Our customers' plants run motors and drives on 400 V networks and pay for reactive power.
We need an automatic power factor correction cabinet that stands beside the main switchboard.

1. Volume is 600 a year. Works cost should stay under 9,000 euros, tooling included.
2. It gives 400 kvar at 400 V, 50 Hz, in increments of 50 kvar, and holds a power factor of 0.95 by itself from one 5 A current transformer on L1.
3. The networks carry fifth harmonic. Every step must be tuned to 190 Hz within 5%. Harmonics raise the continuous current to 1.19 times rated.
4. The fault level is 50 kA.
5. The body is 800 wide and 600 deep, on existing M10 anchors at 735 x 535 mm. Overall height is at most 2400 mm, handles stand out at most 100 mm in front, and mass is at most 650 kg.
6. The supply comes from above: two single cores of 240 mm2 a phase, with 13 mm lug holes. Nothing passes the floor.
7. Rooms are dusty, -5 to 45 C. We need IP31 and at most 3 kW of heat. Whatever clogs must be changed from outside with the bank running.
8. The main switch is worked with the door shut. The door opens only when it is off, and then by at least 105 degrees. Padlocks with 6 to 7 mm shackles must lock it off. Parts that stay live must be out of reach.
9. A failed step comes out through the front onto a lift table, with the equipment above and below left in place.
10. IEC 61439 and IEC 61921 apply.
11. The maker is a switchgear builder with sheet-metal, machining, welding, winding and wiring shops. Its regular suppliers do forgings, castings, plastics, rubber, springs, extrusions, plating and electronics.

## Design

**Currents, steps and tuning**

400 kvar at 400 V is 400,000 / (1.732 x 400) = 577 A. With harmonics it is 687 A continuously, so I take an 800 A moulded-case breaker, rated 50 kA like the site's fault level.

Eight equal steps of 50 kvar would meet the increment, but need eight contactors and eight reactors. Two steps of 50 and three of 100 reach every multiple of 50 up to 400 with five of each. A large step carries 172 A and gets 250 A fuses; a small one carries 86 A and gets 125 A fuses.

Tuning to 190 Hz means a reactor in series with each step, and that raises the capacitor voltage to 400 / (1 - (50/190)²) = 430 V. I choose 480 V cans of 3 x 155 uF in delta. One can gives 23.4 kvar at 400 V, and 25 with the voltage rise, so sixteen cans make 400 kvar.

A large reactor has 20 turns on a core leg of 90 x 50 mm with 7.2 mm of air gap. The gap alone gives 4π x 10⁻⁷ x 20² x 0.0045 / 0.0072 = 0.31 mH. I estimate 0.37 mH with fringing and leakage, which puts the step at about 192 Hz. One gap of 7.2 mm would throw its stray field into the winding and heat it, so I split it into four of 1.8 mm, under, between and over three packets of core steel.

The cost and mass limits decide the winding. Aluminium foil of 108 x 1 mm carries 172 A at 1.6 A/mm2. Copper foil of equal resistance would be thinner, but would weigh twice as much and cost more per kilogram. The room is there, so aluminium wins.

**One tray for each removable unit**

I could put all capacitors low and all reactors high, which keeps the capacitors cool. But then a failed step is spread over two tiers and cannot come out as a unit. So each 100 kvar step gets its own tray with fuses, contactor, reactor and four cans. Both small steps share the lowest tray. A steel shield stands between reactor and cans.

Four trays at 300 mm pitch stand under the breaker plate. A large reactor is 236 mm high over its yokes, and the cans with their terminals 232, so a swelling can has room to rise and tear its leads. A tray is bolted in front and slides under shoulder screws at the rear. Its links to the busbars end in captive nuts, so they come off from the front.

The busbars stand on the left, copper 40 x 10 mm at 60 mm centres, and carry 687 / 400 = 1.7 A/mm2. Aluminium bars of equal resistance and thickness would be 65 mm wide. Three of them with 20 mm gaps need 235 mm, and the chamber is 196 mm wide.

Pressed glass-polyester clamps hold the bars every 300 mm. At an unlimited 50 kA, with a 105 kA peak, the force is about 32 N/mm. A 300 mm span then sees 32 x 300² / 8 / 2667 = 135 MPa, which hard copper bears. That covers only the spans between clamps. The bars' top 205 mm, from the last clamp to the feeders, and the feeders themselves, which bend across their 10 mm thickness, have still to be worked out.

The incoming cores should drop straight from the roof, but the breaker's terminals lie too far forward for that. Copper spacers set three pads 50 mm back, under the gland plate. The lug bolts sit 241 mm below that plate, and their nuts are captive, so the installer works from the door. The gland plate is aluminium, so that single cores induce little heat in it. The pads stay live when the breaker is off, so clear polycarbonate shuts them in up to the roof.

**Getting the heat out through dust filters**

I estimate 2400 W of losses at the continuous current. Without a fan, 1.8 m of air 15 K warmer than the room pulls with about 1 Pa, too little for a filter mat. So a 220 mm centrifugal fan in the roof draws air through two grilles low in the door. I estimate 520 m3/h with clean mats, a rise of about 15 K. Baffles close the busbar chamber and the gap behind the door, so that the air has to pass the modules. The grille covers snap off from outside for a new mat. The hood's outlet slots are 2.4 mm wide, which keeps out the 2.5 mm probe of IP3X. A thermostat in the outlet air starts the fan at 35 C and trips the breaker at 60 C.

**A door that follows the breaker**

The handle sits on the door and the breaker's toggle moves up and down, so I need a rotary drive. A pinion of module 2 with 24 teeth moves a slider 24 x 1.83 = 44 mm over the handle's 105 degrees, from ON past OFF to RESET. At 10 Nm on the handle the rack pushes with 10 / 0.024 = 417 N.

The drive shaft ends in a funnelled coupling on the door. A keyhole plate on the door reaches behind the shaft's cross pin and lets it pass only near OFF. At RESET two ears with 8 mm holes line up for a padlock, and the door is barred there. A second hasp on the shaft locks the breaker at OFF with the door open.

The door is shut by two rods and a middle latch. A slotted stay ends its swing at 120 degrees.

**Building 600 a year**

A folded shell would be cheaper than a frame, but the cans' terminals are reached from behind, and a shell with an open back is weak. I use twelve lengths of one closed rolled section, 45 mm square and 1.5 thick, welded together with a milled block at each corner. The blocks carry the M12 threads for plinth and lifting eyes.

Panels, trays, brackets and links are cut and bent from flat sheet. At this volume that needs no blanking dies, only a small punch for the dimples at the panels' screws, and it lets one tray pattern take either one large reactor or two small ones. Heavy copper bars are cut to length, drilled and tinned. Insulating combs are sawn and milled from laminate.

I accept moulds only where a shape must insulate, snap or fit the hand: handles, lock, grilles, controller housing and keys, drive cover and busbar supports, plus dies for the rod guides and the cast hinge leaves. Breaker, contactors, fuses, cans, fan, transformer and rail devices are bought.

Assembly starts with the coated frame on its plinth, then rails, earth copper and busbars. Modules are built and wired on a bench and slid in, lowest first. The breaker plate, feeders and screens follow, then the equipped door, the roof with its fan, the wiring and the panels.

**Against the brief**

- Cost: not costed yet; parts, hours and tooling must be added up against the 9,000 euros before release. Aluminium windings, sheet work without blanking dies and five steps instead of eight serve it. Seventeen moulds and casting dies, and the rolls for the frame section, are the main risk at 600 a year.
- 400 kvar in increments of 50: met by calculation. Holding 0.95: to be tested.
- Tuning: about 192 Hz for large steps and 187 for small ones, inside 5% as an estimate; each reactor is to be measured. The cans' tolerance comes on top: 7% more capacitance takes a small step to the limit of 180.5 Hz. So the small reactors' gaps must be widened to bring them nearer 190 Hz, and a closer tolerance laid down for the cans.
- Continuous current and 50 kA: the breaker's rating covers the fault level. Temperature rise and the fault test of the whole assembly are to be tested.
- Body 800 x 600 and anchors at 735 x 535: met by frame and plinth; the plinth's corners stand 1 mm proud, the heads of the panel screws 1.8 mm and the door 5 mm.
- Height 2166 mm of 2400, handle 72 mm of 100 before the body: met. The lock's lever reaches further while it is lifted to open the door. Its pivot lies 5 + 17.5 mm before the body, and its tip 152 mm along and 9 mm above the pivot. A lift of 30 degrees would bring the tip to 106 mm, 6 mm too far, so the stop on the hub ends the lift at 25 degrees: 22.5 + 152 x sin 25° + 9 x cos 25° = 95 mm.
- Mass: about 550 kg, an estimate; to be weighed.
- Cable entry from above, floor closed: met.
- Rooms up to 45 C: missed at the continuous current. A rise of 15 K brings the outlet air to 60 C, where the thermostat trips the breaker. At the rated current I estimate 1700 W and a rise of 11 K, which leaves 4 K with clean mats. Before release, fan, grilles and hood must be enlarged and tested to pass 520 x 15 / 10 = 780 m3/h, even through mats that are due for a change, which holds the rise to 10 K at the continuous current. What mats, modules and outlet slots take in pressure at that flow has still to be worked out, and from it the fan and the open areas. The model doesn't have this change yet: it still shows the fan, grilles and hood at their present size. The ratings of cans, breaker and controller have to be checked for outlet air of 55 C, and for the cold end of -5 C, which isn't shown either.
- IP31 and 3 kW: to be tested; I expect 2.4 kW. Mats changed from outside: met.
- Switching with the door shut: met. Door: 120 degrees against 105, met. The keyhole frees the pin from 12 degrees before OFF, so it must be tested that the contacts are open there.
- Padlocks: met, 8 mm holes for shackles of 6 to 7 mm. Live parts out of reach: screened, to be tested with the finger probe.
- Step removal from the front: met, once its own screen, that of the tray below and the busbars' are off. A fault in one small step takes both out.
- IEC 61439 and 61921: to be tested.

Two more weak spots stay open. In a large step, 25 mm2 capacitor cables hang behind 250 A fuses. I estimate that a shorted can is cleared in 1 to 2 s and that the cable bears 2.9 s, which needs a test; if the margin isn't there, each pair of cans needs fuses of its own. And the reactors' tie bolts can be drawn only lightly, because the clamp flanges would bend; the varnish has to help keep the gaps shut. The 3 mm clamps must be made stiffer, until the bolts alone can do it.

design.py (build123d, millimetres) builds the pieces and their assembly, and ends with product, the parts list, where each made piece names the folder of its shop programs. Its other words: bodies: what moves as one, the first standing still; joins: how the copies of a body hold; joints: a tree, each at 0 in the pose drawn; after: joints that move first; holds_by: the pair that keeps a setting, or hand, or load; flexible: thin and springy; stops: copies that meet at the end of a range; loops: pins that close a linkage; couples: gears, screws, belts and cables; order: each copy with the way it comes from, and how far; show: about six seconds of the product at work; along: threaded on before the wire is fixed; yearly: how many are made in a year; spec: the ratings, loads, sizes and flows of such a product; drives: what moves each axis; tools: tool points with their payload; harnesses: wires and cables with their ends, holds and runs, cut to length. Part 1 of 7:

FILE: design.py
"""Automatic power factor correction cabinet: 400 kvar in five steps, 400 V, detuned to 190 Hz."""
from math import acos, asin, atan2, cos, degrees, pi, radians, sin, tan

from build123d import *


UP, DOWN, FRONT, REAR, LEFT, RIGHT = (0, 0, 1), (0, 0, -1), (0, -1, 0), (0, 1, 0), (-1, 0, 0), (1, 0, 0)

# ---- Frame and plinth
WIDTH, DEPTH, HEIGHT, PLINTH_H = 800, 600, 2000, 100
TOP, MID = PLINTH_H + HEIGHT, PLINTH_H + HEIGHT / 2
FRAME, NOSE = 45, 11  # the rolled section over all, and the nose that shows round the panels
FRAME_T, FRAME_R, SEAT, NECK = 1.5, 2.5, 14, 2  # wall, bend radius, depth of the sealing faces, spread of the nose's neck
GRID, GRID_IN = 25, 30  # fixing holes: pitch, and distance from the outside
INNER_X, INNER_Y = WIDTH / 2 - FRAME, DEPTH / 2 - FRAME
GRID_Y = DEPTH / 2 - GRID_IN
SILL, LINTEL = PLINTH_H + FRAME, TOP - FRAME
BLOCK_T, BLOCK_R = 12, 2
UPRIGHT_L = HEIGHT - 2 * BLOCK_T
SPIGOT, SPIGOT_H, SPIGOT_LEAD = 27, 11, 1
ANCHOR_IN, ANCHOR_D = 32.5, 12  # anchor holes and lifting threads at 735 x 535
PLINTH_LEG, PLINTH_PROUD, STRIP_IN = 80, 1, 0.5
PLINTH_T, SOLE_T, STRIP_FLANGE, PLINTH_RETURN, PLINTH_TAB = 2.5, 3, 35, 15, (105, 80)  # the tabs behind the strips: reach and height
STRIP_STUD_AT, STRIP_STUD_PITCH, STRIP_STUD, STRIP_BALL = 94, 50, (8, 18), 6.4  # ball studs, from the cabinet's corner
FLOOR_IN = 20  # the floor is closed: the supply comes in through the roof

# ---- Panels, roof and fan
SHEET, SHEET_R = 1.5, 2
PANEL_IN, PANEL_H = 15, 1962
PANEL_FLANGE = 10
PANEL_SCREW_IN, PANEL_SCREW_Z = 30, (-912.5, -262.5, 262.5, 912.5)
DIMPLE_D, DIMPLE_H = 11, 1.5
BOSS_H = SEAT - SHEET - DIMPLE_H
SEAL_W, SEAL_R, SEAL_WALL, ROOF_SEAL_W = 7, 1.5, 1.2, 14  # hollow rubber sections with a flat foot
SEAL_IN, SEAL_END_IN = 38.5, 30  # middles of the upright and the level seals from the outside; the frame's sealing face is flat from 18 to 41
PANEL_SEAL_H, DOOR_SEAL_H = 15.5, 20.5  # free heights, squeezed to 12.5 and 17
ROOF_SCREW = [(5, -20), (6, -19), (6, -3), (4.7, -3), (4.7, 0), (11, 0), (11, 0.5), (9.5, 1.5)]  # M12 shank, relief and head
ROOF_KEY, ROOF_SOCKET, ROOF_PILOT = 6, -4, (6.1, -5.5)  # hexagon socket and its pilot hole
GLAND_X, GLAND_SIZE, GLAND_R = 160, (255, 345), 25
GLAND_STUDS = [(-90, -150), (90, -150), (-110, 0), (110, 0), (-90, 150), (90, 150)]
GLAND_OPENING, GASKET_T, GASKET_GAP = (200, 280), 1.5, 1  # the foam gaskets, free and squeezed
GLAND_T, GLAND_STOP, GLAND_EARTH = 2, (10, 5.3, GASKET_GAP), (30, 55)  # washers in the gasket, on which the nuts draw the plate tight; its earth stud
FAN_X, HOOD_BASE, HOOD_TOP, HOOD_H, HOOD_GAP = -140, 340, 290, 64, 2
HOOD_SLOT, HOOD_SLOT_PITCH, HOOD_SLOTS = (54, 2.4), 4, 72  # outlets at the rear and the right, which bar the 2.5 mm probe of IP3X
HOOD_LEG_Y, HOOD_LEG_W, HOOD_LEG_FLANGE, HOOD_SCREW = 138, 60, 22, (20, 126)
IMPELLER_D, IMPELLER_Z, IMPELLER_H, BLADES, MOTOR_D = 220, 7, 43, 7, 72
STATOR_D, STATOR_Z, MOTOR_FLANGE, MOTOR_TAP, ROTOR_WALL = 68, 24, 5, 8, 4
IMPELLER_T, IMPELLER_EYE, BLADE, BLADE_R = 2, 156, [(80, 0), (87, 25), (88, 62)], 60
GUARD_T, GUARD_WIRE, GUARD_SPOKE, GUARD_RINGS, GUARD_RIM = 2, 1.6, 3, range(6, 86, 8), 86
INLET_D, INLET_HOLE, INLET_FLANGE, INLET_SCREW, INLET_T, INLET_R, INLET_H = 150, 170, 200, 65, 1, 8, 11.5
BRIDGE_HALF, BRIDGE_H, BRIDGE_W, BRIDGE_SCREW, MOTOR_SCREW = 120, 58, 70, (134, 22), 20.5
FAN_GROMMET, GROMMET_D, GROMMET_BORE, FAN_TAB = (-134, 60), 10, 5, (-70, 16, 57)  # the cable's way from the fan's axis; its tab: x, width, reach
GROMMET_H, GROMMET_TAIL = 2, 2.5  # before and behind the sheet

# ---- Door
DOOR_W, DOOR_Y = WIDTH - 2 * PANEL_IN, -DEPTH / 2 - 5
DOOR_T, DOOR_FLANGE, DOOR_SWING, HINGE_SWING = 2, 15, 120, 125  # the stay stops the door before the hinges bind
HINGE_IN, HINGE_NOTCH, HINGE_Z = 7, 9, (250, 800, 1400, 1950)  # pin from the door's edge and face
HINGE_X, HINGE_Y = -DOOR_W / 2 + HINGE_IN, DOOR_Y + HINGE_IN
LEAF_W, LEAF_H, KNUCKLE_H, KNUCKLE_D, KNUCKLE_BORE, HINGE_PIN = 12.5, 36, 12, 10, 5.3, (5, 60)
HINGE_PIN_HEAD, HINGE_PIN_PLAY, HINGE_PIN_LEAD = (8, 1.6), 0.06, 2  # ISO 2341, shank h11
LEAF_FRONT, LEAF_SEAT, LEAF_SCREW_X = -3, SEAT - DEPTH / 2 - HINGE_Y, GRID_IN - WIDTH / 2 - HINGE_X
HINGE_SCREW_Z, HINGE_ACCESS_D = [z + s * GRID / 2 for z in HINGE_Z for s in (-1, 1)], 11
DOOR_SEAL_LOCK_IN, DOOR_SEAL_END_IN = 22.5, 27.5
STIFFENER, STIFFENER_X, STIFFENER_L, STIFFENER_HOLE, BRACE_Z = (25, 22), 300, 1860, 16, (520, 2000)
DOOR_BAFFLE_Z, DOOR_BAFFLE_LIP, DOOR_BAFFLE_HALF, DOOR_BAFFLE_WING = 1335, 20, 348, (-220, -208)  # over the top module's slots; its wing reaches to the busbar screen
DOOR_EARTH = (-330, 230)
STAY_X, STAY_W, STAY_T, STAY_SLOT = -112.5, 18, 2.5, 8.4
STAY_BLOCK_W, STAY_BLOCK_L, STAY_BLOCK_T, STAY_LUG_L, STAY_LUG_T = 20, 120, 12, 70, 10
STAY_SHOULDER, STAY_HEAD, STAY_THREAD = (8, 3), (13, 3.1), 9  # DIN 923, M6
STAY_PIVOT, STAY_PIN = (Vector(STAY_X, y, LINTEL - STAY_BLOCK_T) for y in (DOOR_Y + DOOR_T + STAY_BLOCK_W / 2, -GRID_Y))
STAY_OPEN = STAY_PIN - (HINGE_X, HINGE_Y) - (STAY_PIVOT - (HINGE_X, HINGE_Y)).rotate(Axis.Z, -DOOR_SWING)  # from its pivot to its pin, with the door wide open
GRILLE_X, GRILLE_Z, GRILLE_W, GRILLE_H, GRILLE_CROWN = 153.5, 316, 248, 250, 9
GRILLE_FACE, GRILLE_EDGE_R, GRILLE_HEAD_R, GRILLE_DRAFT = 15, 4.5, 19.5, 2
LOUVRES, LOUVRE_PITCH, LOUVRE_W, LOUVRE_FOOT, LOUVRE_RUN, LOUVRE_BACK = 18, 12, 226, -113, 9.5, 5
LOUVRE_Y = [LOUVRE_FOOT + k * LOUVRE_PITCH for k in range(LOUVRES)]
GRILLE_T, GRILLE_CUTOUT, GRILLE_FLANGE, GRILLE_CATCH, MAT, MAT_T = 2, 223, (243.2, 240), 55, (217, 213), 12
MAT_RIB, MAT_RIBS = 3, (-90, -30, 30, 90)  # hold the mat clear of the snap loops
LOOP, LOOP_AT, LOOP_END, LOOP_EYE, LOOP_EYE_Z = (14, 1.5), (60, 108.25), -6.5, (8, 2.8), -2.6  # the cover's snap loops
NIB, NIB_L = [(109.4, -1), (108.15, -3.3), (109.4, -4.5)], 7  # the frame's nibs that they click over: y, z
GRILLE_COLLAR, GRILLE_NOTCH = GRILLE_CUTOUT - 0.6, (6, 8, 7)
LOUVRE_WALL, BARB_L, BARB_H, LATTICE, LATTICE_PITCH, LATTICE_BAR = 2.6, 14, 1, 4, 53, 3
BARB_Z = -DOOR_T - 0.3  # the barbs leave room for the door's coat

# ---- Door lock (x, y from the hub; z out of the door)
LOCK_X, LOCK_Z, LOCK_W, LOCK_HEAD, LOCK_FOOT, LOCK_BASE = 357, 1202, 29, 15, -219, 9
KEY_Y, KEY_D, KEY_BLOCK_Y, HUB_W, HUB_TOP = -172, 15, -157, 20, 24
LEVER_PIVOT, LEVER_PIN, LEVER_LIFT, QUARTER = (-4, 17.5), 4, 25, 90  # at full lift the lever's tip stays within 100 of the body
LEVER_W, LEVER_SEAM, LOCK_EDGE_R = LOCK_W - 1, -22, 2.5
LOCK_NOSE, LOCK_CROWN, THUMB_W = (26.5, 21), (-85, 29), 16  # heights of the key's block; place and height of the lever's crown
THUMB = [(KEY_Y - 11, 25), (KEY_Y - 12, 22.7), (KEY_Y - 24, 23.3)]
LOCK_WALL, LOCK_ROOF, LOCK_BOSS, LEVER_WALL, LOCK_RIBS = 2.5, 3, 8, 3, (-70, -100, -130)
KEY_RIB_T, KEY_RIB_AT, HOOK = 1.8, 2.7, (3.8, 8, -11)  # ribs beside the key's axis; section and end of the lever's hook
HUB_FOOT, HUB_LEDGE, HUB_SHANK, HUB_SQUARE = LOCK_BASE + 0.1, LOCK_BASE + 2, 12, 8
HUB_SHOULDER, HUB_NECK, HUB_END, PINION_BACK = -DOOR_T - 0.4, -10, -17.5, -11.5
PEG_D, PEG_L, PEG_DEPTH, PEG_GROOVE, PEG_FLOOR = 4, 10, 7, 3.5, 2  # the hub's stop pins, their holes, and their grooves in the housing
KEY_TOP, KEY_WELL, KEY_FLANGE, KEY_LUG = 25.5, (12.6, 18.5), (19, 1.6, 4.4), 11.5  # diameters and heights
KEY_SQUARE, KEY_NECK, KEY_END, KEY_CORD = 6, -4, -11.5, 2  # the last is the cord of the O-ring under its flange
RELIEF, SQUARE_PLAY = (3.9, 1.5), 0.05  # groove behind an M5 thread; play of a broached hole on its square
HOOK_Y, HOOK_SLOT, CAM_REACH, CAM_Z, CAM_T = -149, (5.6, 14.4), 22.5, -2.5, 3
HOOK_NOTCH = (CAM_Z - CAM_T - 0.3, -DOOR_T)
LOCK_MODULE, LOCK_TEETH, LOCK_SHIFT, LOCK_STOP_R = 1.5, 12, 0.3, 10
LOCK_R, RACK_X = LOCK_MODULE * LOCK_TEETH / 2, LOCK_MODULE * (LOCK_TEETH / 2 + LOCK_SHIFT)
ROD_W, ROD_T, ROD_DEPTH, ROD_BITE = 7, 5, 9, 8  # section, middle behind the door's face, reach past the keeper
ROD_HEEL, ROD_LEAD, ROD_GAPS = -9, (9, 3.5), (-1, 4)
UPPER_ROD, LOWER_ROD = LINTEL + ROD_BITE - LOCK_Z, LOCK_Z - SILL + ROD_BITE
ROD_X, ROD_STROKE = RACK_X - LOCK_MODULE + ROD_W / 2, LOCK_R * radians(QUARTER)
CASE_SCREWS, CASE_SEAT, FOOT_SCREW = [(0, -20), (0, -43)], 5, (0, -205)
CASE, CASE_Y, CASE_BACK, GUIDE = (33.8, 70), -17, -14, (10.8, 20)
CASE_WELL, CASE_EYE, CASE_POCKETS = 23, 13, [(11, 36, -31.5), (11, 3, 14.6)]  # for pinion and nut; cored from the back: width, length, y
GUIDE_STUD, UPPER_GUIDES, LOWER_GUIDES = -14, (1600, 2010), (1087, 650, 190)
GUIDE_BACK, GUIDE_FOOT, GUIDE_FOOT_L, GUIDE_HOLE, GUIDE_MOUTH = -14.5, 4, 19, 7, 1.2
KEEPER_T, KEEPER_X, KEEPER_EDGE, KEEPER_SLOT = 4, (337.5, 312.5), 10, (26.5, 36)
LATCH, LATCH_Z, LATCH_OFFSET, LATCH_PITCH = (22, 20, 4), 1123, 3.5, 11  # the third locking point, on the lower rod behind the handle
CATCH_Z, CATCH_T, CATCH_HALF, CATCH_ENDS, CATCH_THROAT, CATCH_RAMP = MID + GRID, 3, 9, (-25, 22), -15, (-8, -1.5)  # its keeper on the upright

# ---- Controller: 144 x 144 in a cut-out of 138, IEC 61554
METER_X, METER_Z, BEZEL, BEZEL_H = -160, 1585, 144, 10
FASCIA, FASCIA_DEPTH, DISPLAY, DISPLAY_Y = (95, 121), 0.5, (57, 27), 2
KEYS_Y, KEY_BASE, KEY_TIP, KEY_SPREAD = -43, 16, 11, (10, 3)
METER_STEP, PLUG_WINDOW, PLUG_WINDOW_AT = (48, 14), (93, 10), (-4, 56.5)  # ledge of the terminals: its edge and depth; their window
BOARD_RESTS = [(-20, 61.5), (20, 61.5)]  # pegs that bear the push on the plugs
METER_CUTOUT, METER_DEPTH, METER_WALL, METER_POST, METER_CLAMP_X = 138, 36, 2.5, 57, 55
CASE_WALL, METER_BOSS, METER_WELL, METER_VENT, METER_VENTS = 2, 6, 7.5, (24, 2), (9, 8)  # the vents' count and pitch
BOARD, BOARD_T, BOARD_Z, LCD, KEYPAD, WINDOW_T = 128, 1.6, -2, (70, 38, 8.3), (56, 34, 2), 1
KEY_WEB, KEY_TRAVEL, METER_CLAMP_T, METER_CLAMP_PRESS = (1.2, 0.5), 0.5, 0.5, 0.6  # a key's web: width and thickness; the spring clamps

# ---- Breaker handle and rotary drive (x, y from the shaft; z toward the user)
HANDLE_X, HANDLE_Z, HANDLE_ANGLE = 157, 1578, 41  # level is ON, upright is OFF; it stands at TRIPPED
HANDLE_SWEEP = QUARTER + 15  # from ON past OFF to RESET, where a tripped breaker latches again
ESCUTCHEON, ESCUTCHEON_H, RING_D, RING_H, SKIRT_D = 76, 12, 60, 15, 54
TICK, TICK_R, TICK_DEPTH = (4, 1.6), 34, 0.4  # marks for ON, TRIPPED, OFF and RESET
PIT_D, PIT_ANGLE, PIT_DEPTH = 4, 62, 1.5  # blind hole in the ring of the marks
KNOB_X, KNOB_D, GRIP_BACK, GRIP_TOP, GRIP_EDGE_R, CAP_D = 65, 40, 46, 67, 3, 60
KNOB_RIM, KNOB_RIM_R, KNOB_DOME_D = 58, 2.2, 34
SKIRT_NECK, SKIRT_Z, SKIRT_R, POINTER = 15, (29, 23.5), 2.5, [(17, 29), (25, 24), (25, 28), (16, 42)]  # middle of the wall: radius and knees; the pointer's outline
GRIP_ROWS = [(0, 22.5, 61, GRIP_TOP), (20, 20.5, 60.5, 66), (40, 16, 59, 63.5), (60, 13, 57, 60.5)]  # x, half width, edge, crown
GRIP_WALL, CAP_WALL, GRIP_FLOOR, ESCUTCHEON_SCREW, HANDLE_STOP_R = 3, 2, 55, 29, 24
PLATE_BOSS, HANDLE_PEG, STOP_DEPTH = 8, 5, 2
CAP_LEG = [(23.2, 64.3), (24.9, 64.3), (24.8, 58), (24.2, 58), (24.2, 54.9), (24.8, 54.9), (24.8, 54.4), (24, 52.3), (23.4, 52.3)]  # the cap's snap legs: x, z
CAP_LEG_W, CAP_WINDOW, CAP_WINDOW_X = 6, (2, 6.6), 23.3
SPINDLE_D, SPINDLE_SQUARE, SHAFT_SQUARE, INTERLOCK_DEPTH, SQUARE_BOSS = 20, 12, 10, 28, 4.5
SLEEVE_D, SLEEVE_TOP, SHACKLE_D = 26, 42.5, 8  # the spindle's bearing; holes for padlocks with shackles of 6 to 7
EAR_R, EAR_T, EAR_GAP, EAR_TOP, EAR_HOLE, EAR_ANGLE = (28, 42.5), 4, 0.6, 30.5, (35, 23), -45  # ears of escutcheon and hub, which meet at RESET, where the door is barred
HASP_R, HASP_W, HASP_T, HASP_Z, HASP_GAP = 40, 22, 3, 40.1, 2.5  # the shaft's own hasp, which locks it at OFF with the door open
STAPLE_X, STAPLE_TAB, STAPLE_EDGE = -63.5, 45, 6  # the fixed half of that hasp
SPINDLE_SEAL, SPINDLE_GROOVE = (16, 2.5), (8, 11.2)  # O-ring: bore and cord; its groove, from and to
INTERLOCK_HALF, INTERLOCK_LEG, SLIDER_GAPS = 36, 19.7, (-4, 6)
KEYHOLE_D, KEYHOLE_SLOT, KEYHOLE_FAN = 22, (39, 5.6), 10  # the pin passes from 12 degrees before OFF to 2 past it
DRIVE_MODULE, DRIVE_TEETH, DRIVE_T, DRIVE_BASE_T, JOURNAL_D = 2, 24, 8, 3, 22
SPINDLE_TOP, SPINDLE_SHOULDER, SPINDLE_THREAD = GRIP_FLOOR + GRIP_WALL - 0.1, GRIP_FLOOR - GRIP_WALL - 2 * SQUARE_BOSS, (12, 16)  # M6: tapped and drilled depth
COLLAR_D, COLLAR_Z, SOCKET_MOUTH, SOCKET_D, SOCKET_LEAD, SOCKET_END = 28, -DOOR_T - 0.5, -27, 14.5, 24, 5
DOG_SLOT, DOG_DEPTH, DOG_LEAD, DOG_AT = 4.4, 15, 2, -19  # the coupling's slot, and the place of the shaft's cross pin, which drives from 6 short of it to 5 beyond
PINION_Z, PINION_HUB = DRIVE_BASE_T + 0.1, (JOURNAL_D - 0.2, 0.5, 40)
PINION_SQUARE, PINION_RELIEF, PINION_EYE = SHAFT_SQUARE + 0.4, (15, 31), 5  # the shaft rocks 3 degrees on its pin in the short square, so its tip floats 3 each way
SPRING_PIN_D, SPRING_PIN_L, SPRING_PIN_WALL, SPRING_PIN_CHAMFER, SPRING_PIN_SLOT = 4, 35, 0.8, 0.75, 0.48  # ISO 8752
SHAFT_LEAD = 1.5
DRIVE_R = DRIVE_MODULE * DRIVE_TEETH / 2
SLIDER_HALF, SLIDER_FOOT, SLIDER_HEAD, TOGGLE_Y = 38, -30, 87, 70
SLIDER_STROKE, SLIDER_AT = DRIVE_R * radians(HANDLE_SWEEP), DRIVE_R * radians(QUARTER / 2 - HANDLE_ANGLE)
SLIDER_MIDDLE = (SLIDER_FOOT + SLIDER_HEAD + DRIVE_R * radians(QUARTER) - SLIDER_STROKE) / 2
DRIVE_SIZE, DRIVE_BOSS, DRIVE_MIDDLE = (108, 174), 26, 25
DRIVE_SCREWS = [(x, y) for x in (-48, 48) for y in (-40, 97)]
DRIVE_WALL, TOGGLE_ROOM = 3, (36, 64)

# ---- Bay: rails, posts and busbars
BAY_X, POST_Y, POST = -202.5, (-25, 225), (40, 25)
GALV, GALV_R = 2, 2  # galvanised sheet and its bend radius
RAIL_H, RAIL_W, RAIL_L, RAIL_HOLE, RAIL_HOLES = 35, 25, 570, 15, 10
POST_ENDS, RAIL_SLOT = (SILL + 1, LINTEL - 10), 12  # the ladder clears the lintel; the head rails' slots take up 3 each way
MODULES, MODULE_PITCH, TRAY_T = 4, 300, 2.5
SHELF_Z = [SILL + RAIL_H + TRAY_T + k * MODULE_PITCH for k in range(MODULES)]
RAIL_SCREW_X = (BAY_X + RAIL_HOLE, INNER_X - RAIL_HOLE)
BAR_W, BAR_T, BAR_PITCH, BAR_MIDDLE, BAR_Y = 40, 10, 60, -300, -135  # BAR_Y is the face of all bolted joints
BAR_X = [BAR_MIDDLE + k * BAR_PITCH for k in (1, 0, -1)]
BAR_FOOT, BAR_END, FEEDER_Z, SPACER_D, SPACER_H = 295, 20, 1430, 35, 40  # bars cross on 40 x 40 with one M12 bolt
FEEDER_OUT = (0, SPACER_H, -2 * BAR_T - SPACER_H)  # backs of the feeders before BAR_Y: L2 passes before L1, L3 behind
COMB, COMB_X, COMB_END, COMB_SLOT = (30, 20), (-150, 10), 12, BAR_T + 0.4  # combs that hold the feeders apart in a short circuit
COMB_BOLTS = [(min(FEEDER_OUT) - 17, 0), (max(FEEDER_OUT) + BAR_T + 17, 0)]
SUPPORT_Z = [325 + k * MODULE_PITCH for k in range(MODULES)]
SUPPORT, SUPPORT_Y, SUPPORT_TOP, PILLAR_H, PILLAR_TAP = (180, 30), -95, 52, 70, 14
PILLAR_FOOT = SUPPORT_TOP + 6  # the screen's pillars stand on the steel nuts M6 that clamp the bars
SUPPORT_POCKET, SUPPORT_WALL, SUPPORT_GAP, BOLT_COLLAR = (36, 18), 6, 0.5, (12, 6)  # the collar gives 12 mm of creepage from bar to bolt
SUPPORT_BOLTS = [(-BAR_PITCH / 2, 0), (BAR_PITCH / 2, 0)]
STRAP_T, STRAP_H, STRAP_BEVEL = 3, 50, 12  # the bevelled corner lets the deep U clear the press brake
SCREEN_T, SHROUD_T = 3, 2
BAR_SCREEN_X, BAR_SCREEN_Y, BAR_SCREEN_Z = (2 - INNER_X, BAY_X - 0.5), SUPPORT_Y - PILLAR_FOOT - PILLAR_H, (150, 1503)
BAR_SCREEN_FLANGE, BAR_SCREEN_NOTCH = 35, (12, 300, 1464)  # notches pass the earth bar and the door's loom: width, top of one, foot of the other
CHAMBER_X, CHAMBER_BACK, BAFFLE_LIP = (-395, -231), 250, 42  # the busbar chamber between side panel and posts
LID_FLANGE, LID_SHOULDER, LID_SCREW_Y = 28, POST_Y[0] - POST[0] / 2 - 5, (-175, -75)
LINK_W, LINK_T, LINK_END, LINK_KNEE = 23, 5, 11.5, 23  # 150 MPa at the fuses' cut-off of 20 kA
LINK_RISE = (0, 50, 75)  # the bridges pass 10 over the other phases' blades, wherever a fuse sits in its clips
FORK_PRONG, FORK_END, FORK_THROAT = 20, 9, 73  # shares a phase between two NH00 bases
EARTH_W, EARTH_T, EARTH_Z, EARTH_HOLES, EARTH_TAPS = 50, 6, (200, 1825), (-200, -100, 100, 200), (-235, -150, 150, 235, GLAND_EARTH[1])
PE_W, PE_T, PE_END, PE_Y, PE_WEB_Y, PE_BAR_Y = 40, 5, 12, 60, 20, -15  # protective conductor, half the phases' section (IEC 61439-1); its riser, its ties' webs and their bolts on the bars
PE_JOINTS = (EARTH_Z[0], 1625)  # of riser and ties; the riser fits a plating bath of 1500
RISER, RISER_X, RISER_SCREWS, RISER_EXIT = (250, 1700), BAY_X - 14, (300, 975, 1650), 242.5  # control wire duct

# ---- Module (z from the tray's top)
TRAY_X, TRAY_Y, TRAY_LIP = (-200, 352), 265, 40
TRAY_BOLT_Y, TRAY_STUD_Y, TRAY_SLOT, TRAY_MOUTH = -250, 240, 9, 15  # bolted in front; at the rear it slides under shoulder screws
TRAY_BEVEL, TRAY_VENT, TRAY_VENT_PITCH = 25, (70, 20), (80, 35)
TRAY_VENT_FIELDS = {(133, 80): (1, 9), (250, 0): (1, 14), (-65, -180): (2, 3), (110, -180): (1, 3)}  # middle: columns and rows
CAN_VENT, CAN_VENTS = (110, 20), [(x, y) for x in (-115, 12) for y in (-80, -50, 102.5)]
GEAR_X, GEAR_Y, GEAR_H, GEAR_Z, FLANGE = (-200, 132), -100, 235, 125, 22
GEAR_FOOT_SCREWS = [(x, GEAR_Y - 11) for x in (-145, -30, 110)]
GEAR_NOTCH = (116, 180)  # keeps the plate's upper corner from the reactor's lugs
FUSE_X, FUSE_TERMINAL = (-172, -108, -44), 87.5  # 12 between the widest NH1 fuse-links, and a partition
TERMINAL_H, TERMINAL_W, TERMINAL_T = GEAR_Y - BAR_Y, 25, 5
FUSE_WELL, FUSE_FLOOR, FUSE_INDICATOR, FUSE_PAIR, JAW_T, PARTITION_ROOT = 52, 6, 6, 32, 1.5, 8
LARGE_FUSE = dict(body=(44, 50), blade=(135, 20, 6), blade_z=55, plates=(31, 33.5), lug=40, jaws=(80, 124), foot=(56, 140),
                  terminal=FUSE_TERMINAL, seat=TERMINAL_H, tab=(TERMINAL_W, TERMINAL_T), bolt=10, partition=(2, 100),
                  screws=[(-15, -12.5), (15, 12.5)], at=FUSE_X, lift=0)  # NH1, IEC 60269
SMALL_FUSE = dict(body=(28, 42), blade=(78.5, 15, 6), blade_z=45, plates=(22.5, 24.5), lug=35, jaws=(56.5, 79), foot=(24, 120),
                  terminal=50, seat=TERMINAL_H - LINK_T, tab=(20, 3), bolt=8, partition=(1.5, 85),
                  screws=[(0, -12.5), (0, 12.5)], at=[x + s * FUSE_PAIR / 2 for x in FUSE_X for s in (-1, 1)], lift=10)  # NH00, IEC 60269
FUSE_WALL, FUSE_ELEMENT = 7, (0.4, 1.2, 4)  # the element's thickness; width and rows of its necks
LARGE_CONTACTOR = dict(size=(120, 145, 135), pole=45, at=(55,), screws=[(x, y) for x in (-52, 52) for y in (-45, 45)])
SMALL_CONTACTOR = dict(size=(70, 127, 125), pole=21, at=(24, 97), screws=[(-28, 35), (28, -35)])
CONTACTOR_FOOT, CONTACTOR_STROKE, CONTACTOR_MOUTH = 5, 8, 60
SUPPRESSOR, SUPPRESSOR_AT = (22, 10, 18), (-21, 2)  # RC module, plugged in across the coil beside A1 and A2
ARC_STEP, ARC_VENT, ARC_VENT_Y, CARRIER, CARRIER_STEM = (22, 35), (10, 2), (-30, -25, 25, 30), (44, 24, 30), (20, 12, 15)
SHIELD_X, SHIELD_H, SHIELD_END, SHIELD_SCREW_X = 95, 212, 250, 84
SHIELD_FOOT_SCREWS, SHIELD_FRONT_Z = [(SHIELD_SCREW_X, y) for y in (-70, 90, 235)], (45, 202)
SHIELD_STEP = (-45, 175)  # behind this y its top is lower, for the cans' cores
CAN_D, CAN_H, CAN_POLE, CAN_MOUTH = 125, 200, 18, 14  # 33.7 kvar at 480 V in 2.45 litres; low enough to be lifted out over the tray's rear lip
CAN_X, CAN_Y, CAN_LINK_BOW, CAN_ROOM = (19, -126), (25, 180), 12, 2  # each pair across the tray gives 50 kvar at 400 V
CAN_BLOCK, CAN_STUD, CAN_GROOVE, CAN_SCREW, CAN_RESISTOR = (44, 60, 32), 16, 25, (9, 12, 6), (36, 14, 22)  # the screws' wells: diameter, x, depth
FUSE_SCREEN, FUSE_SCREEN_SCREWS = (8, MODULE_PITCH + 5), [(x, 22) for x in (-150, 75, 300)]  # its head lies on the lip of the tray above
SCREEN_VENT, SCREEN_VENTS, SCREEN_VENT_Z, SCREEN_GAP = (90, 8), (26, 20), (90, 195), 3  # the vents' count and pitch, and their rows
SCREEN_NOTCH, SCREEN_R = (7.5, 60), 3.5
REACTOR_X, STACK, FORMER, COIL_MARGINS = 250, 90, 3, (8, 20)  # under the coil and over it
PACKETS = 3  # of a limb, with a gap plate under and over each: short gaps along the foil keep the stray field from crowding its current
LARGE_REACTOR = dict(limb=50, pitch=110, window=136, gap=1.8, build=24, turns=20, foil=1, mm2=50, tie=200, at=(40,))  # 0.37 mH with fringing and leakage, 1.05 T
SMALL_REACTOR = dict(limb=40, pitch=85, window=126, gap=1, build=18, turns=25, foil=0.6, mm2=25, tie=180, at=(-131, 131))  # 0.78 mH with fringing and leakage, 1.1 T
CLAMP_T, CLAMP_FLANGE, TIE_X, FOOT_IN = 3, 36, 25, 20
YOKE_SLEEVE, YOKE_WASHER = (8.8, 8.1, 97.5), (20, 9, 2)  # without them the bolts and clamps of a yoke would be a shorted turn
FORMER_ROOM = 1  # of its bore over the glued packets of a limb
FORMER_PLAY = 1  # under the upper yoke, which must seat on the gap plates alone
FLAG_W, FLAG_T, FLAG_R, FLAG_Y, FLAG_STEP, FLAG_BOLT = 24, 5, 6.5, 16, 20, 40
FLAG_ROOT, FLAG_KNEE, FLAG_END, START_ROOT = 70, 18, 12, 90
SWITCH = (45, 7.5, FLAG_T)  # thermal switch in its sleeve; it is wound in beside the middle coil's start flag, on the innermost turn

# ---- Breaker plate
PLATE_X, PLATE_Y, PLATE_Z, PLATE_FLANGE, PLATE_SCREW_Y = (-200, 349), -60, (1505, 1895), 30, -45
RAIL_Z = [z - TRAY_T - RAIL_H / 2 for z in SHELF_Z] + [PLATE_Z[0] - RAIL_H / 2]
BREAKER, BREAKER_Z, POLE_PITCH, BREAKER_SCREW = (210, 327, 147), 1625, 70, (92, 100)  # 800 A frame
BREAKER_NOSE, BREAKER_TAB, BREAKER_VENTS = (236, 22), (44, 14), (98, 105, 112)
BREAKER_WELL, BREAKER_FOOT, BREAKER_TAP = 13, 16, 12  # wells of the fixing screws, and their floors; threads in the front
TRIP_UNIT, TRIP_UNIT_AT, TRIP_DIAL, TRIP_DIALS = (36, 76), (78, -48), 8, (3, 24)
BARRIER_T, BARRIER_ROOT, BARRIER_BACK, BARRIER_TOP = 2, 10, 42, 2027  # its root in the breaker's slot; it ends 75 over the lugs
BARRIER_GROOVE, BARRIER_TAB, BARRIER_TAB_Z = 3, (20, 8), 2000  # it is also held in the comb and in the cover's back
POLE_X = [HANDLE_X + k * POLE_PITCH for k in (-1, 0, 1)]
TAB_HOLE, TAB_H = BREAKER_Z - FEEDER_Z, PLATE_Y - BAR_Y
TOGGLE_ARM, TOGGLE_D, TOGGLE_W, TOGGLE_T, TOGGLE_HUB, TOGGLE_MOUTH, TOGGLE_OUT = 72, 12, 30, 7, 20, 64, 8
DRIVE_Y = PLATE_Y - BREAKER[2]
TOGGLE_PIVOT = (HANDLE_Z + TOGGLE_Y - BREAKER_Z, BREAKER[2] + TOGGLE_OUT - TOGGLE_ARM)
SHAFT_ENDS = (28, DRIVE_Y - DOOR_Y - 2)
SHAFT_PINS = (36, DRIVE_Y - DOOR_Y + DOG_AT, HASP_Z + HASP_T + SPRING_PIN_D / 2 + 0.4)  # from the breaker's front: the pins of pinion, of coupling and interlock, and of the hasp
PAD_W, PAD_HOLES = 50, (0, 40)  # two lugs of 240 mm2 lie back to back under the upper bolt, on the pad's front and 241 below the gland plate
PAD_Y = BAR_Y + BAR_T + SPACER_H  # the pads' fronts: single cores drop straight from their glands
PAD_COMB, PAD_COMB_Z, PAD_COMB_BOLTS, PAD_SEAT = (274, 18, PLATE_Y - PAD_Y), BREAKER_Z + TAB_HOLE + PAD_HOLES[1] / 2, [(-125, 0), (125, 0)], PAD_W + 0.4
PAD_WINDOW, PAD_FLOOR, PAD_FLOOR_LIP = 110, 1788, 20  # the plate is cut away behind the pads: half width, and the floor folded out of it
SHROUD_HALF, SHROUD_H, SHROUD_Z, SHROUD_SCREWS = 112, 130, (1791, 2045), [(x, z) for x in (-126, 126) for z in (1810, 1880)]
PAD_COVER_HALF, PAD_COVER_Y, PAD_COVER_TOP, PAD_COVER_SCREWS = 107, -16, TOP - 6, [(x, PAD_FLOOR - 12) for x in (-80, 80)]
PAD_COVER_STEPS = [(PLATE_Y + 1, PAD_FLOOR), (PLATE_Y - 20, 1855), (PLATE_Y - SHROUD_H + 5, 2030)]  # its sides reach forward to y, from z up
ARC_SLOT, ARC_SLOTS, ARC_SLOT_Z = (50, 5), (5, 10), (1985, 2050)  # each phase's arc gas leaves by the cover's back, away from the user: count and pitch, rows
APRON_X, APRON_FOOT, APRON_SCREW_Y = (-197, 352), 1375, (-225, -100)  # the screen over the feeders
CONTROL_X, DIN_Z, DIN_L, DUCT_Z, DUCT_L, CONTROL_SCREW = -90, 1775, 210, (1685, 1862), 210, 87.5
CONTROL_DUCT, RISER_DUCT, DUCT_WALL, DUCT_SLOT, DUCT_LIP = (40, 60), (25, 40), 1.5, 8, 4
STAT_AT, STAT_RAIL_L, STAT_SCREW, STAT_BRACKET_H, STAT_BOLT_Y = (FAN_X, 150, 1965), 100, 41, 50, (75, 125)  # the thermostat hangs in the modules' outlet air, under the fan
TRANSFORMER_AT, TRANSFORMER_SCREW = (-100, 1572), (55, 50)
TRANSFORMER_FOOT, TRANSFORMER_CORE, TRANSFORMER_COIL, TRANSFORMER_STRIP, WINDING_Z = (130, 120, 2), (150, 52, 125), (100, 96, 20), 80, (27, 102)  # EI 150
DIN_W, DIN_H, DIN_BACK, DIN_T, DIN_SLOT, DIN_SEAT = 35, 7.5, 27, 1, (15, 5.3), 5.5  # hat rail of IEC 60715, and how deep it lies in a device
CONTROL_H, RAIL_TOGGLE, FUSE_GRIP, THERMOSTAT_DIAL = 6, (32, 7, 1.5, [(0, 6)]), (14, 6, 1.5, [(-8.75, 17), (8.75, 17)]), (18, [(-12, 0), (12, 0)])  # on the fronts of the rail's devices

# ---- Fasteners
CLEAR = {2.9: 3.2, 3.9: 4.5, 4: 4.5, 4.8: 5.5, 5: 5.5, 5.5: 6, 6: 6.6, 8: 9, 10: 11, 12: 13.5}
PILOT = {2.9: 2.3, 3.9: 3.1, 4.8: 3.8, 5.5: 4.3}
PITCH = {4: 0.7, 5: 0.8, 6: 1, 8: 1.25, 10: 1.5, 12: 1.75}
TAPPED = {8: 11, 10: 13}  # length of thread in the terminals of contactors and fuse bases
PAN_HEAD = {5: (9.5, 3.7), 6: (12, 4.6)}  # ISO 7045
HEXAGON = {4: (7, 2.8), 5: (8, 3.5), 6: (10, 4), 8: (13, 5.3), 10: (16, 6.4), 12: (18, 7.5)}  # across flats, head
CONICAL = {6: (14, 1.5), 8: (18, 2), 10: (23, 2.5), 12: (29, 3)}  # DIN 6796, pressed flat
LOCK_WASHER = {4: (7.6, 4.1, 0.9), 5: (9.2, 5.1, 1.2)}  # DIN 127, pressed flat
PLAIN_WASHER = (16, 8.4, 1.6)  # ISO 7089, M8
NUT_FLANGE = {5: 11.8, 6: 14.2, 8: 17.9, 10: 21.8, 12: 26}  # DIN 6923
CLINCH = {5: ((8.7, 2), (6.4, 0.9)), 6: ((11, 4), (8.7, 0.9)), 10: ((17.4, 7.5), (14, 2.2)), 12: ((20.6, 8.5), (17, 3))}  # self-clinching nuts: body and shank
WIDE_WASHER = (22, 2)  # conical, M8, pressed flat; it spreads the load on aluminium
LUG_T, LUG_L, LUG_KNEE, BARREL = 3, 32, 18, {25: (10, 7), 50: (14, 10)}  # cable lugs; barrel and bore by mm2

# ---- Wiring
CAGE, FERRULE = (13, 7), 18  # a box terminal closed on a 25 mm2 ferrule
SENSE_X, DUCT_PITCH, TRUNK_Y = -250, 20, -90  # control supply taps on the feeders; slots of the ducts; the loom in them
SOCKET_AT, SOCKET_BODY, SOCKET_FOOT, SOCKET_ROW, SOCKET_SCREWS = (-130, 12), (22, 16, 22), 2, 13, [(-15, 0), (15, 0)]  # a module's control socket on its gear plate
TIE_D, TIE_SPAN, FLANGE_TIE_X, SHIELD_TIES = 4, 14, -65, [(-70, 170), (-70, 70)]  # holes for cable ties
FACE_TIE, LOW_CORE_TIE = (-10, 215), (-25, 60)  # for the coils' wires on the gear plate, and for the longest can core on the heat shield
POST_TIE_X, POST_TIES, DOOR_TIE_Z = BAY_X - 11, {"foot": 1560, "post": 1600, "head": 1750, "post head": 1780, "fan": 2010}, 1550
IN_POST = (BAY_X - POST[1] + 6, POST_Y[0] - POST[0] / 2 + 7)  # where cables run inside the front post
COIL_MOUTH, COIL_PITCH, AUX_AT, AUX_PITCH, WINDING_MOUTH, WINDING_PITCH = 8, 12, (60, 30), 6, (20, 42, 112), 10  # control terminals of contactors, breaker and transformer
STEP_AMPS = {25: 86, 50: 172}  # continuous current by cable section: 1.19 times that of 50 and 100 kvar
COIL_AMPS = (0.1, 0.1, 0.22, 0.22, 0.22)  # holding currents of the five contactors; a large one pulls in with 3.5 A
PLUG_PITCH, LOOM_LIFT = 5.08, 4  # pins of the pluggable terminals; middle of a module's control wires over the sheet
CORE_LIFT, CORE_TIE_Z = 5, 160  # middle of a 25 mm2 core over the sheet that it is tied to; its tie on the heat shield
SUPPLY_LANES, SUPPLY_TIE_X = [(-233, 10, 28), (-234, 12, CORE_LIFT)], 45  # supply cores of the two small steps: y, pitch and height over the tray
LARGE_ARCH, SMALL_ARCHES = 279, (245, 262, 250)  # heights at which the cores run over their tray
LARGE_CAN_LEVELS, SMALL_CAN_LEVELS = [(125, 125, 105), (85, 60, 125)], [(LOW_CORE_TIE[1], 90, 120), (120, 120, 120)]  # each phase's way to the front and the rear pair
SWITCH_LANE, SWITCH_ASIDE, LOOM_LEVEL = (162, 25), 24, 226  # the thermal switches' leads: x and z along the reactor, and their step between two flags; the loom over the shield
SWITCH_TIE_X, SWITCH_TIE_Y = 150, (27.5, 97.5)  # their ties on the tray, for a large reactor and for the rear small one
STRAP_TIES = (337.5, 350)  # the door's earth strap on the upright and on the stiffener
EARTH_SEAT, ROOF_EARTH, PLATE_EARTH_X = (14, 2), (295, 220), 320  # flange of an earth stud; the roof's stud; the breaker plate's bolt
PANEL_EARTHS = {"Right": (2, 2, DOWN, (60, 1740), REAR), "Rear": (1, 3, UP, (265, 270), LEFT),
                "Left": (1, 2, UP, (-60, 270), REAR)}  # a strap's bar, tap and way out; its stud and way out
STRAP_L, STRAP_MM2, ROOF_STRAP_TIE = 150, 6, 2012.5  # free length and section of a strap; the roof's tie on the upright
GLAND_STRAP = (420, 16)  # length and section of the gland plate's strap
ROOF_STRAP = [[324, 235, 1888], [324, 245, 1938], [350, 268, 1985]]  # its way past the rail
DOOR_TIE_X, DOOR_TIE_Y = -STIFFENER_X - (STIFFENER[0] - SHEET) / 2, DOOR_Y + DOOR_T + STIFFENER[1]  # edge of the stiffener by the hinges
RAIL_TIE = (BAY_X - 9, -235)  # where the door's loom reaches the bay
STRAP_LOOP = [260, [-335, -250, 420], [-300, -255, 455], [-300, -275, 410]]  # slack that lets the door swing: length and way
LOOM_LOOP = [380, [-312, -275, 1430], [-255, -260, 1385], [-216, -240, 1430]]
SENSE_WAYS = {"L2": ([(-185, 1485), (-70, 1485)], 1485), "L3": ([(-72, 1462)], 1472)}  # from the taps: bends (y, z), and height at the post

PIN_DRAFT, ROOT_R, RIB_T = 0.6, 0.8, 1.3  # mouldings: draft of pins and ribs, radius of inside corners, thickness of ribs
CUT = Mode.SUBTRACT
XY, XZ, YZ = Plane.XY, Plane.XZ, Plane.YZ
SIDES = (-1, 1)


# ======== Features, each added to the part that is being built

def corners(x, y):
    return [(i * x, j * y) for i in SIDES for j in SIDES]


def row(count, pitch):
    return [(k - (count - 1) / 2) * pitch for k in range(count)]


def block(x0, x1, y0, y1, z0, z1, mode=Mode.ADD):
    with Locations(((x0 + x1) / 2, (y0 + y1) / 2, (z0 + z1) / 2)):
        Box(abs(x1 - x0), abs(y1 - y0), abs(z1 - z0), mode=mode)


def prism(shape, start, end, plane=XY, mode=Mode.ADD, draft=0):
    """Extrudes a sketch between two heights over a plane; with draft it narrows toward the end."""
    way = plane.z_dir if end > start else -plane.z_dir
    faces = [f if f.normal_at().dot(way) > 0 else -f for f in (plane.offset(start) * shape).faces()]
    extrude(faces, amount=abs(end - start), dir=way, taper=draft, mode=mode)


def discs(d, points=((0, 0),)):
    with BuildSketch() as sketch:
        with Locations(*points):
            Circle(d / 2)
    return sketch.sketch


def oblongs(w, h, r=0, points=((0, 0),), angle=0):
    with BuildSketch() as sketch:
        with Locations(*points):
            RectangleRounded(w, h, r, rotation=angle) if r else Rectangle(w, h, rotation=angle)
    return sketch.sketch


def slots(length, w, points=((0, 0),), angle=0):
    with BuildSketch() as sketch:
        with Locations(*points):
            SlotOverall(length, w, rotation=angle)
    return sketch.sketch


def hexagon(across):
    with BuildSketch() as sketch:
        RegularPolygon(across / 2, 6, major_radius=False)
    return sketch.sketch


def outline(*points):
    return Face(Wire.make_polygon(points))


def stop_grooves(radius, start, peg, sweep=QUARTER):
    """Two opposite curved grooves, in each of which a peg runs through its sweep and meets both ends."""
    play = 0.2
    short = degrees(play / radius)
    with BuildSketch() as sketch:
        for turn in (start, start + 180):
            with BuildLine(mode=Mode.PRIVATE):
                arc = CenterArc((0, 0), radius, turn + short, sweep - 2 * short)
            SlotArc(arc, peg + 2 * play)
    return sketch.sketch


def peg_places(radius):
    return [(0, s * radius) for s in SIDES]


def cored(d, start, end, points=((0, 0),)):
    """Moulded holes that narrow to d at their end."""
    prism(discs(d + 2 * abs(end - start) * tan(radians(PIN_DRAFT)), points), start, end, mode=CUT, draft=PIN_DRAFT)

def round_roots(part, *heights, r=ROOT_R):
    """Rounds the corners where walls, ribs and bosses rise from the floors at these heights."""
    roots = []
    for floor in part.faces().filter_by(XY):
        if min(abs(floor.center().Z - z) for z in heights) < 0.01:
            rising = {edge for face in part.faces() if (face.center() - floor.center()).dot(floor.normal_at()) > 0.01 for edge in face.edges()}
            roots += [edge for edge in floor.edges() if edge in rising]
    fillet(roots, r)


def drill(d, points, start, end, plane=XY):
    prism(discs(d, points), start, end, plane, CUT)


def bore(d, start, end):
    drill(d, [(0, 0)], start, end)


def turned(*points, mode=Mode.ADD):
    """Revolves a profile of (radius, z) about z."""
    revolve(XZ * outline(*points), Axis.Z, mode=mode)


def strip(points, t, r):
    """Section of a sheet of thickness t that is bent along a middle line, with inside radius r."""
    points = [Vector(p) for p in points]
    ways = [(b - a).normalized() for a, b in zip(points, points[1:])]
    normals = [Vector(-w.Y, w.X) for w in ways]
    edges = [Edge.make_line(points[k] - normals[k] * t / 2, points[k] + normals[k] * t / 2) for k in (0, -1)]
    for off in (-t / 2, t / 2):
        last = points[0] + normals[0] * off
        for corner, a, b, m, n in zip(points[1:], ways, ways[1:], normals, normals[1:]):
            hand = 1 if a.cross(b).Z > 0 else -1
            centre = corner - a * (r + t / 2) * tan(acos(a.dot(b)) / 2) + m * hand * (r + t / 2)
            arc = [centre + v * (off - hand * (r + t / 2)) for v in (m, (m + n).normalized(), n)]
            edges += [Edge.make_line(last, arc[0]), Edge.make_three_point_arc(*arc)]
            last = arc[2]
        edges.append(Edge.make_line(last, points[-1] + normals[-1] * off))
    return Face(Wire.combine(edges)[0])


def fold(points, t, r, start, end, plane=XY):
    prism(strip(points, t, r), start, end, plane)


def channel(w, leg, t):
    """Middle line of a U, w wide outside, with its back on y = 0 and its legs toward -y."""
    return [(t / 2 - w / 2, -leg), (t / 2 - w / 2, -t / 2), (w / 2 - t / 2, -t / 2), (w / 2 - t / 2, -leg)]


def hat(half, h, foot, t):
    """Middle line of a hat that stands on y = 0, h high over all, with its legs at half and its feet out to foot."""
    return [(-foot, t / 2), (-half, t / 2), (-half, h - t / 2), (half, h - t / 2), (half, t / 2), (foot, t / 2)]


def pan(w, h, flange, t, r):
    """A sheet with its face on z = 0 and four edges folded toward -z."""
    fold(channel(w, flange, t), t, r, t + r - h / 2, h / 2 - t - r, XZ)
    fold(channel(h, flange, t), t, r, t + r - w / 2, w / 2 - t - r, YZ)


def spur(module, teeth, shift=0):
    """Involute teeth of 20 degrees, one of them on +x."""
    pitch = module * teeth / 2
    base, tip, root = pitch * cos(radians(20)), pitch + (1 + shift) * module, pitch - (1.25 - shift) * module
    involute = lambda r: tan(a := acos(min(base / r, 1))) - a
    half = lambda r: (pi / 4 - 0.03 + shift * tan(radians(20))) * module / pitch + involute(pitch) - involute(r)
    edges = []
    for k in range(teeth):
        at = lambda r, side, n=k: Vector(r, 0).rotate(Axis.Z, degrees(2 * pi * n / teeth + side * half(r)))
        for side in SIDES:
            edges += [Edge.make_line(at(root, side), at(base, side)), Edge.make_three_point_arc(at(base, side), at(pitch, side), at(tip, side))]
        edges += [Edge.make_three_point_arc(at(tip, -1), at(tip, 0), at(tip, 1)),
                  Edge.make_three_point_arc(at(root, 1), at(root, 0, k + 0.5), at(root, -1, k + 1))]
    return Face(Wire.combine(edges)[0])


def rack_gaps(module, pitch_x, first, last):
    """The gaps of a rack along y whose teeth point toward x = 0; gap 0 lies on y = 0."""
    out = 1 if pitch_x > 0 else -1
    flank = [(pitch_x + out * depth * module, (pi / 4 + 0.03 - depth * tan(radians(20))) * module) for depth in (-1.1, 1.25)]
    return Sketch([outline(*[(x, k * pi * module + y) for x, y in flank], *[(x, k * pi * module - y) for x, y in flank[::-1]])
                   for k in range(first, last + 1)])


# ======== Frame and plinth

def frame_line():
    """Middle line of the closed rolled section, from one edge of its seam round the nose to the other."""
    t = FRAME_T / 2
    side = [(FRAME - t, SEAT + t), (SEAT + t + NECK, SEAT + t), (NOSE - t, NOSE - t - NECK), (NOSE - t, t)]
    return [(FRAME - t, FRAME - FRAME_T - 0.3), *side, (t, t), *[(y, x) for x, y in side[::-1]], (FRAME, FRAME - t)]


def frame_holes(length):
    return row(2 * round(length / 2 / GRID - 0.3), GRID)


def frame_member(length):
    """The nose lies on the z axis; the seam is welded at the inner corner."""
    holes = [(GRID_IN, z) for z in frame_holes(length)]
    with BuildPart() as part:
        fold(frame_line(), FRAME_T, FRAME_R, -length / 2, length / 2)
        drill(PILOT[5.5], holes, FRAME - FRAME_T, FRAME, YZ)
        drill(PILOT[5.5], holes, -FRAME, FRAME_T - FRAME, XZ)
    return part.part


def make_upright():
    """All four are punched for the hinges, so that one program serves; in three, plugs shut these holes."""
    screws = [(GRID_IN, z - MID) for z in HINGE_SCREW_Z]
    with BuildPart() as part:
        add(frame_member(UPRIGHT_L))
        drill(CLEAR[5], screws, -SEAT - FRAME_T, -SEAT, XZ)
        drill(HINGE_ACCESS_D, screws, -FRAME, FRAME_T - FRAME, XZ)  # the screws' heads pass the inner wall
    return part.part


def make_width_member():
    return frame_member(2 * INNER_X)


def make_depth_member():
    return frame_member(2 * INNER_Y)


def corner_block():
    with BuildSketch() as sketch:
        Rectangle(FRAME, FRAME, align=Align.MIN)
        fillet(sketch.vertices().sort_by_distance((0, 0, 0))[0], BLOCK_R)
    return sketch.sketch


def spigot():
    return oblongs(SPIGOT, SPIGOT, 3, [((FRAME + SEAT) / 2,) * 2])


def roof_seat():
    return oblongs(2 * (FRAME - SEAT), 2 * (FRAME - SEAT), 6, [(FRAME, FRAME)])


def make_foot_block():
    with BuildPart() as part:
        prism(corner_block(), 0, BLOCK_T)
        prism(spigot(), BLOCK_T, BLOCK_T + SPIGOT_H)
        chamfer(part.edges().group_by(Axis.Z)[-1], SPIGOT_LEAD)
        drill(12, [(ANCHOR_IN, ANCHOR_IN)], 0, BLOCK_T + SPIGOT_H)  # M12
    return part.part


def make_head_block():
    with BuildPart() as part:
        add(make_foot_block())
        prism(roof_seat(), 0, SHEET, mode=CUT)
    return part.part


def make_floor():
    with BuildPart() as part:
        prism(oblongs(WIDTH - 2 * FLOOR_IN, 2 * INNER_Y - 1), 0, SHEET)
        prism(oblongs(2 * INNER_X - 1, DEPTH - 2 * FLOOR_IN), 0, SHEET)
    return part.part


def make_plinth_corner():
    """Its legs turn in and end in tabs, whose grommets take the strips' studs."""
    t, (reach, h) = PLINTH_T, PLINTH_TAB
    middle, end, tab = t / 2 - PLINTH_PROUD, PLINTH_LEG - PLINTH_PROUD - t / 2, STRIP_IN + STRIP_STUD[1] + GROMMET_H + t / 2
    with BuildPart() as part:
        fold([(reach, tab), (end, tab), (end, PLINTH_RETURN)], t, SHEET_R, (PLINTH_H - h) / 2, (PLINTH_H + h) / 2)
        drill(GROMMET_D, [(STRIP_STUD_AT, PLINTH_H / 2 + z) for z in row(2, STRIP_STUD_PITCH)], -tab - t, 0, XZ)
        mirror(about=Plane((0, 0, 0), z_dir=(1, -1, 0)))
        fold([(end, PLINTH_RETURN), (end, middle), (middle, middle), (middle, end), (PLINTH_RETURN, end)], t, SHEET_R, 0, PLINTH_H)
    return part.part


def plinth_plate(hole):
    start, end = PLINTH_T - PLINTH_PROUD, PLINTH_LEG - PLINTH_PROUD - PLINTH_T
    with BuildPart() as part:
        block(start, end, start, end, 0, SOLE_T)
        fillet(part.edges().filter_by(Axis.Z), 2)
        drill(hole, [(ANCHOR_IN, ANCHOR_IN)], 0, SOLE_T)
    return part.part


def make_plinth_sole():
    return plinth_plate(ANCHOR_D)


def make_plinth_head():
    return plinth_plate(CLEAR[12])


def strip_studs(span):
    return corners(span / 2 - STRIP_STUD_AT, STRIP_STUD_PITCH / 2)


def plinth_strip(span):
    """A channel between two corners; it pulls off to let in a fork, and a spanner for the anchors."""
    half, h = span / 2 - PLINTH_LEG + PLINTH_PROUD - 1, PLINTH_H - 2 * SOLE_T
    with BuildPart() as part:
        fold(channel(h, STRIP_FLANGE, SHEET), SHEET, SHEET_R, -half, half, YZ)
    return part.part


def make_strip_stud():
    """Welded behind the strip, whose face is z = 0; its ball snaps through a grommet."""
    d, length = STRIP_STUD
    neck = length + GROMMET_H + PLINTH_T + GROMMET_TAIL
    with BuildPart() as part:
        prism(discs(d), -length, -SHEET)
        prism(discs(GROMMET_BORE), -neck - 1, -length)
        with Locations((0, 0, -neck - 2)):
            Sphere(STRIP_BALL / 2)
    return part.part


def make_long_plinth_strip():
    return plinth_strip(WIDTH)


def make_short_plinth_strip():
    return plinth_strip(DEPTH)


# ======== Panels, roof and fan (face on z = 0, outside toward +z)

def panel_screws(span):
    return [(s * (span / 2 - PANEL_SCREW_IN), z) for s in SIDES for z in PANEL_SCREW_Z]


def panel(span):
    screws = panel_screws(span)
    with BuildPart() as part:
        pan(span - 2 * PANEL_IN, PANEL_H, PANEL_FLANGE, SHEET, SHEET_R)
        with Locations(*[(x, y, -SHEET - DIMPLE_H / 2) for x, y in screws]):
            Cone(DIMPLE_D / 2, DIMPLE_D / 2 + DIMPLE_H, DIMPLE_H)
        with Locations(*[(x, y, -DIMPLE_H / 2) for x, y in screws]):
            Cone(DIMPLE_D / 2, DIMPLE_D / 2 + DIMPLE_H, DIMPLE_H, mode=CUT)
        drill(CLEAR[6], screws, -SHEET - DIMPLE_H, 0)
    return part.part


def make_side_panel():
    return panel(DEPTH)


def make_rear_panel():
    return panel(WIDTH)


def seal(length, h, w=SEAL_W):
    """Hollow rubber section along x, glued on by its whole foot at z = 0."""
    with BuildPart() as part:
        prism(oblongs(w, h, 0, [(0, -h / 2)]), -length / 2, length / 2, YZ)
        fillet(part.edges().filter_by(Axis.X).group_by(Axis.Z)[0], SEAL_R)
        prism(oblongs(w - 2 * SEAL_WALL, h - 2 * SEAL_WALL, SEAL_R - SEAL_WALL, [(0, -h / 2)]), -length / 2, length / 2, YZ, CUT)
    return part.part


def make_upright_seal():
    return seal(HEIGHT - 2 * SEAL_END_IN + SEAL_W, PANEL_SEAL_H)


def make_width_seal():
    return seal(WIDTH - 2 * SEAL_IN - SEAL_W, PANEL_SEAL_H)


def make_depth_seal():
    return seal(DEPTH - 2 * SEAL_IN - SEAL_W, PANEL_SEAL_H)


def make_long_roof_seal():
    return seal(2 * INNER_X, PANEL_SEAL_H, ROOF_SEAL_W)
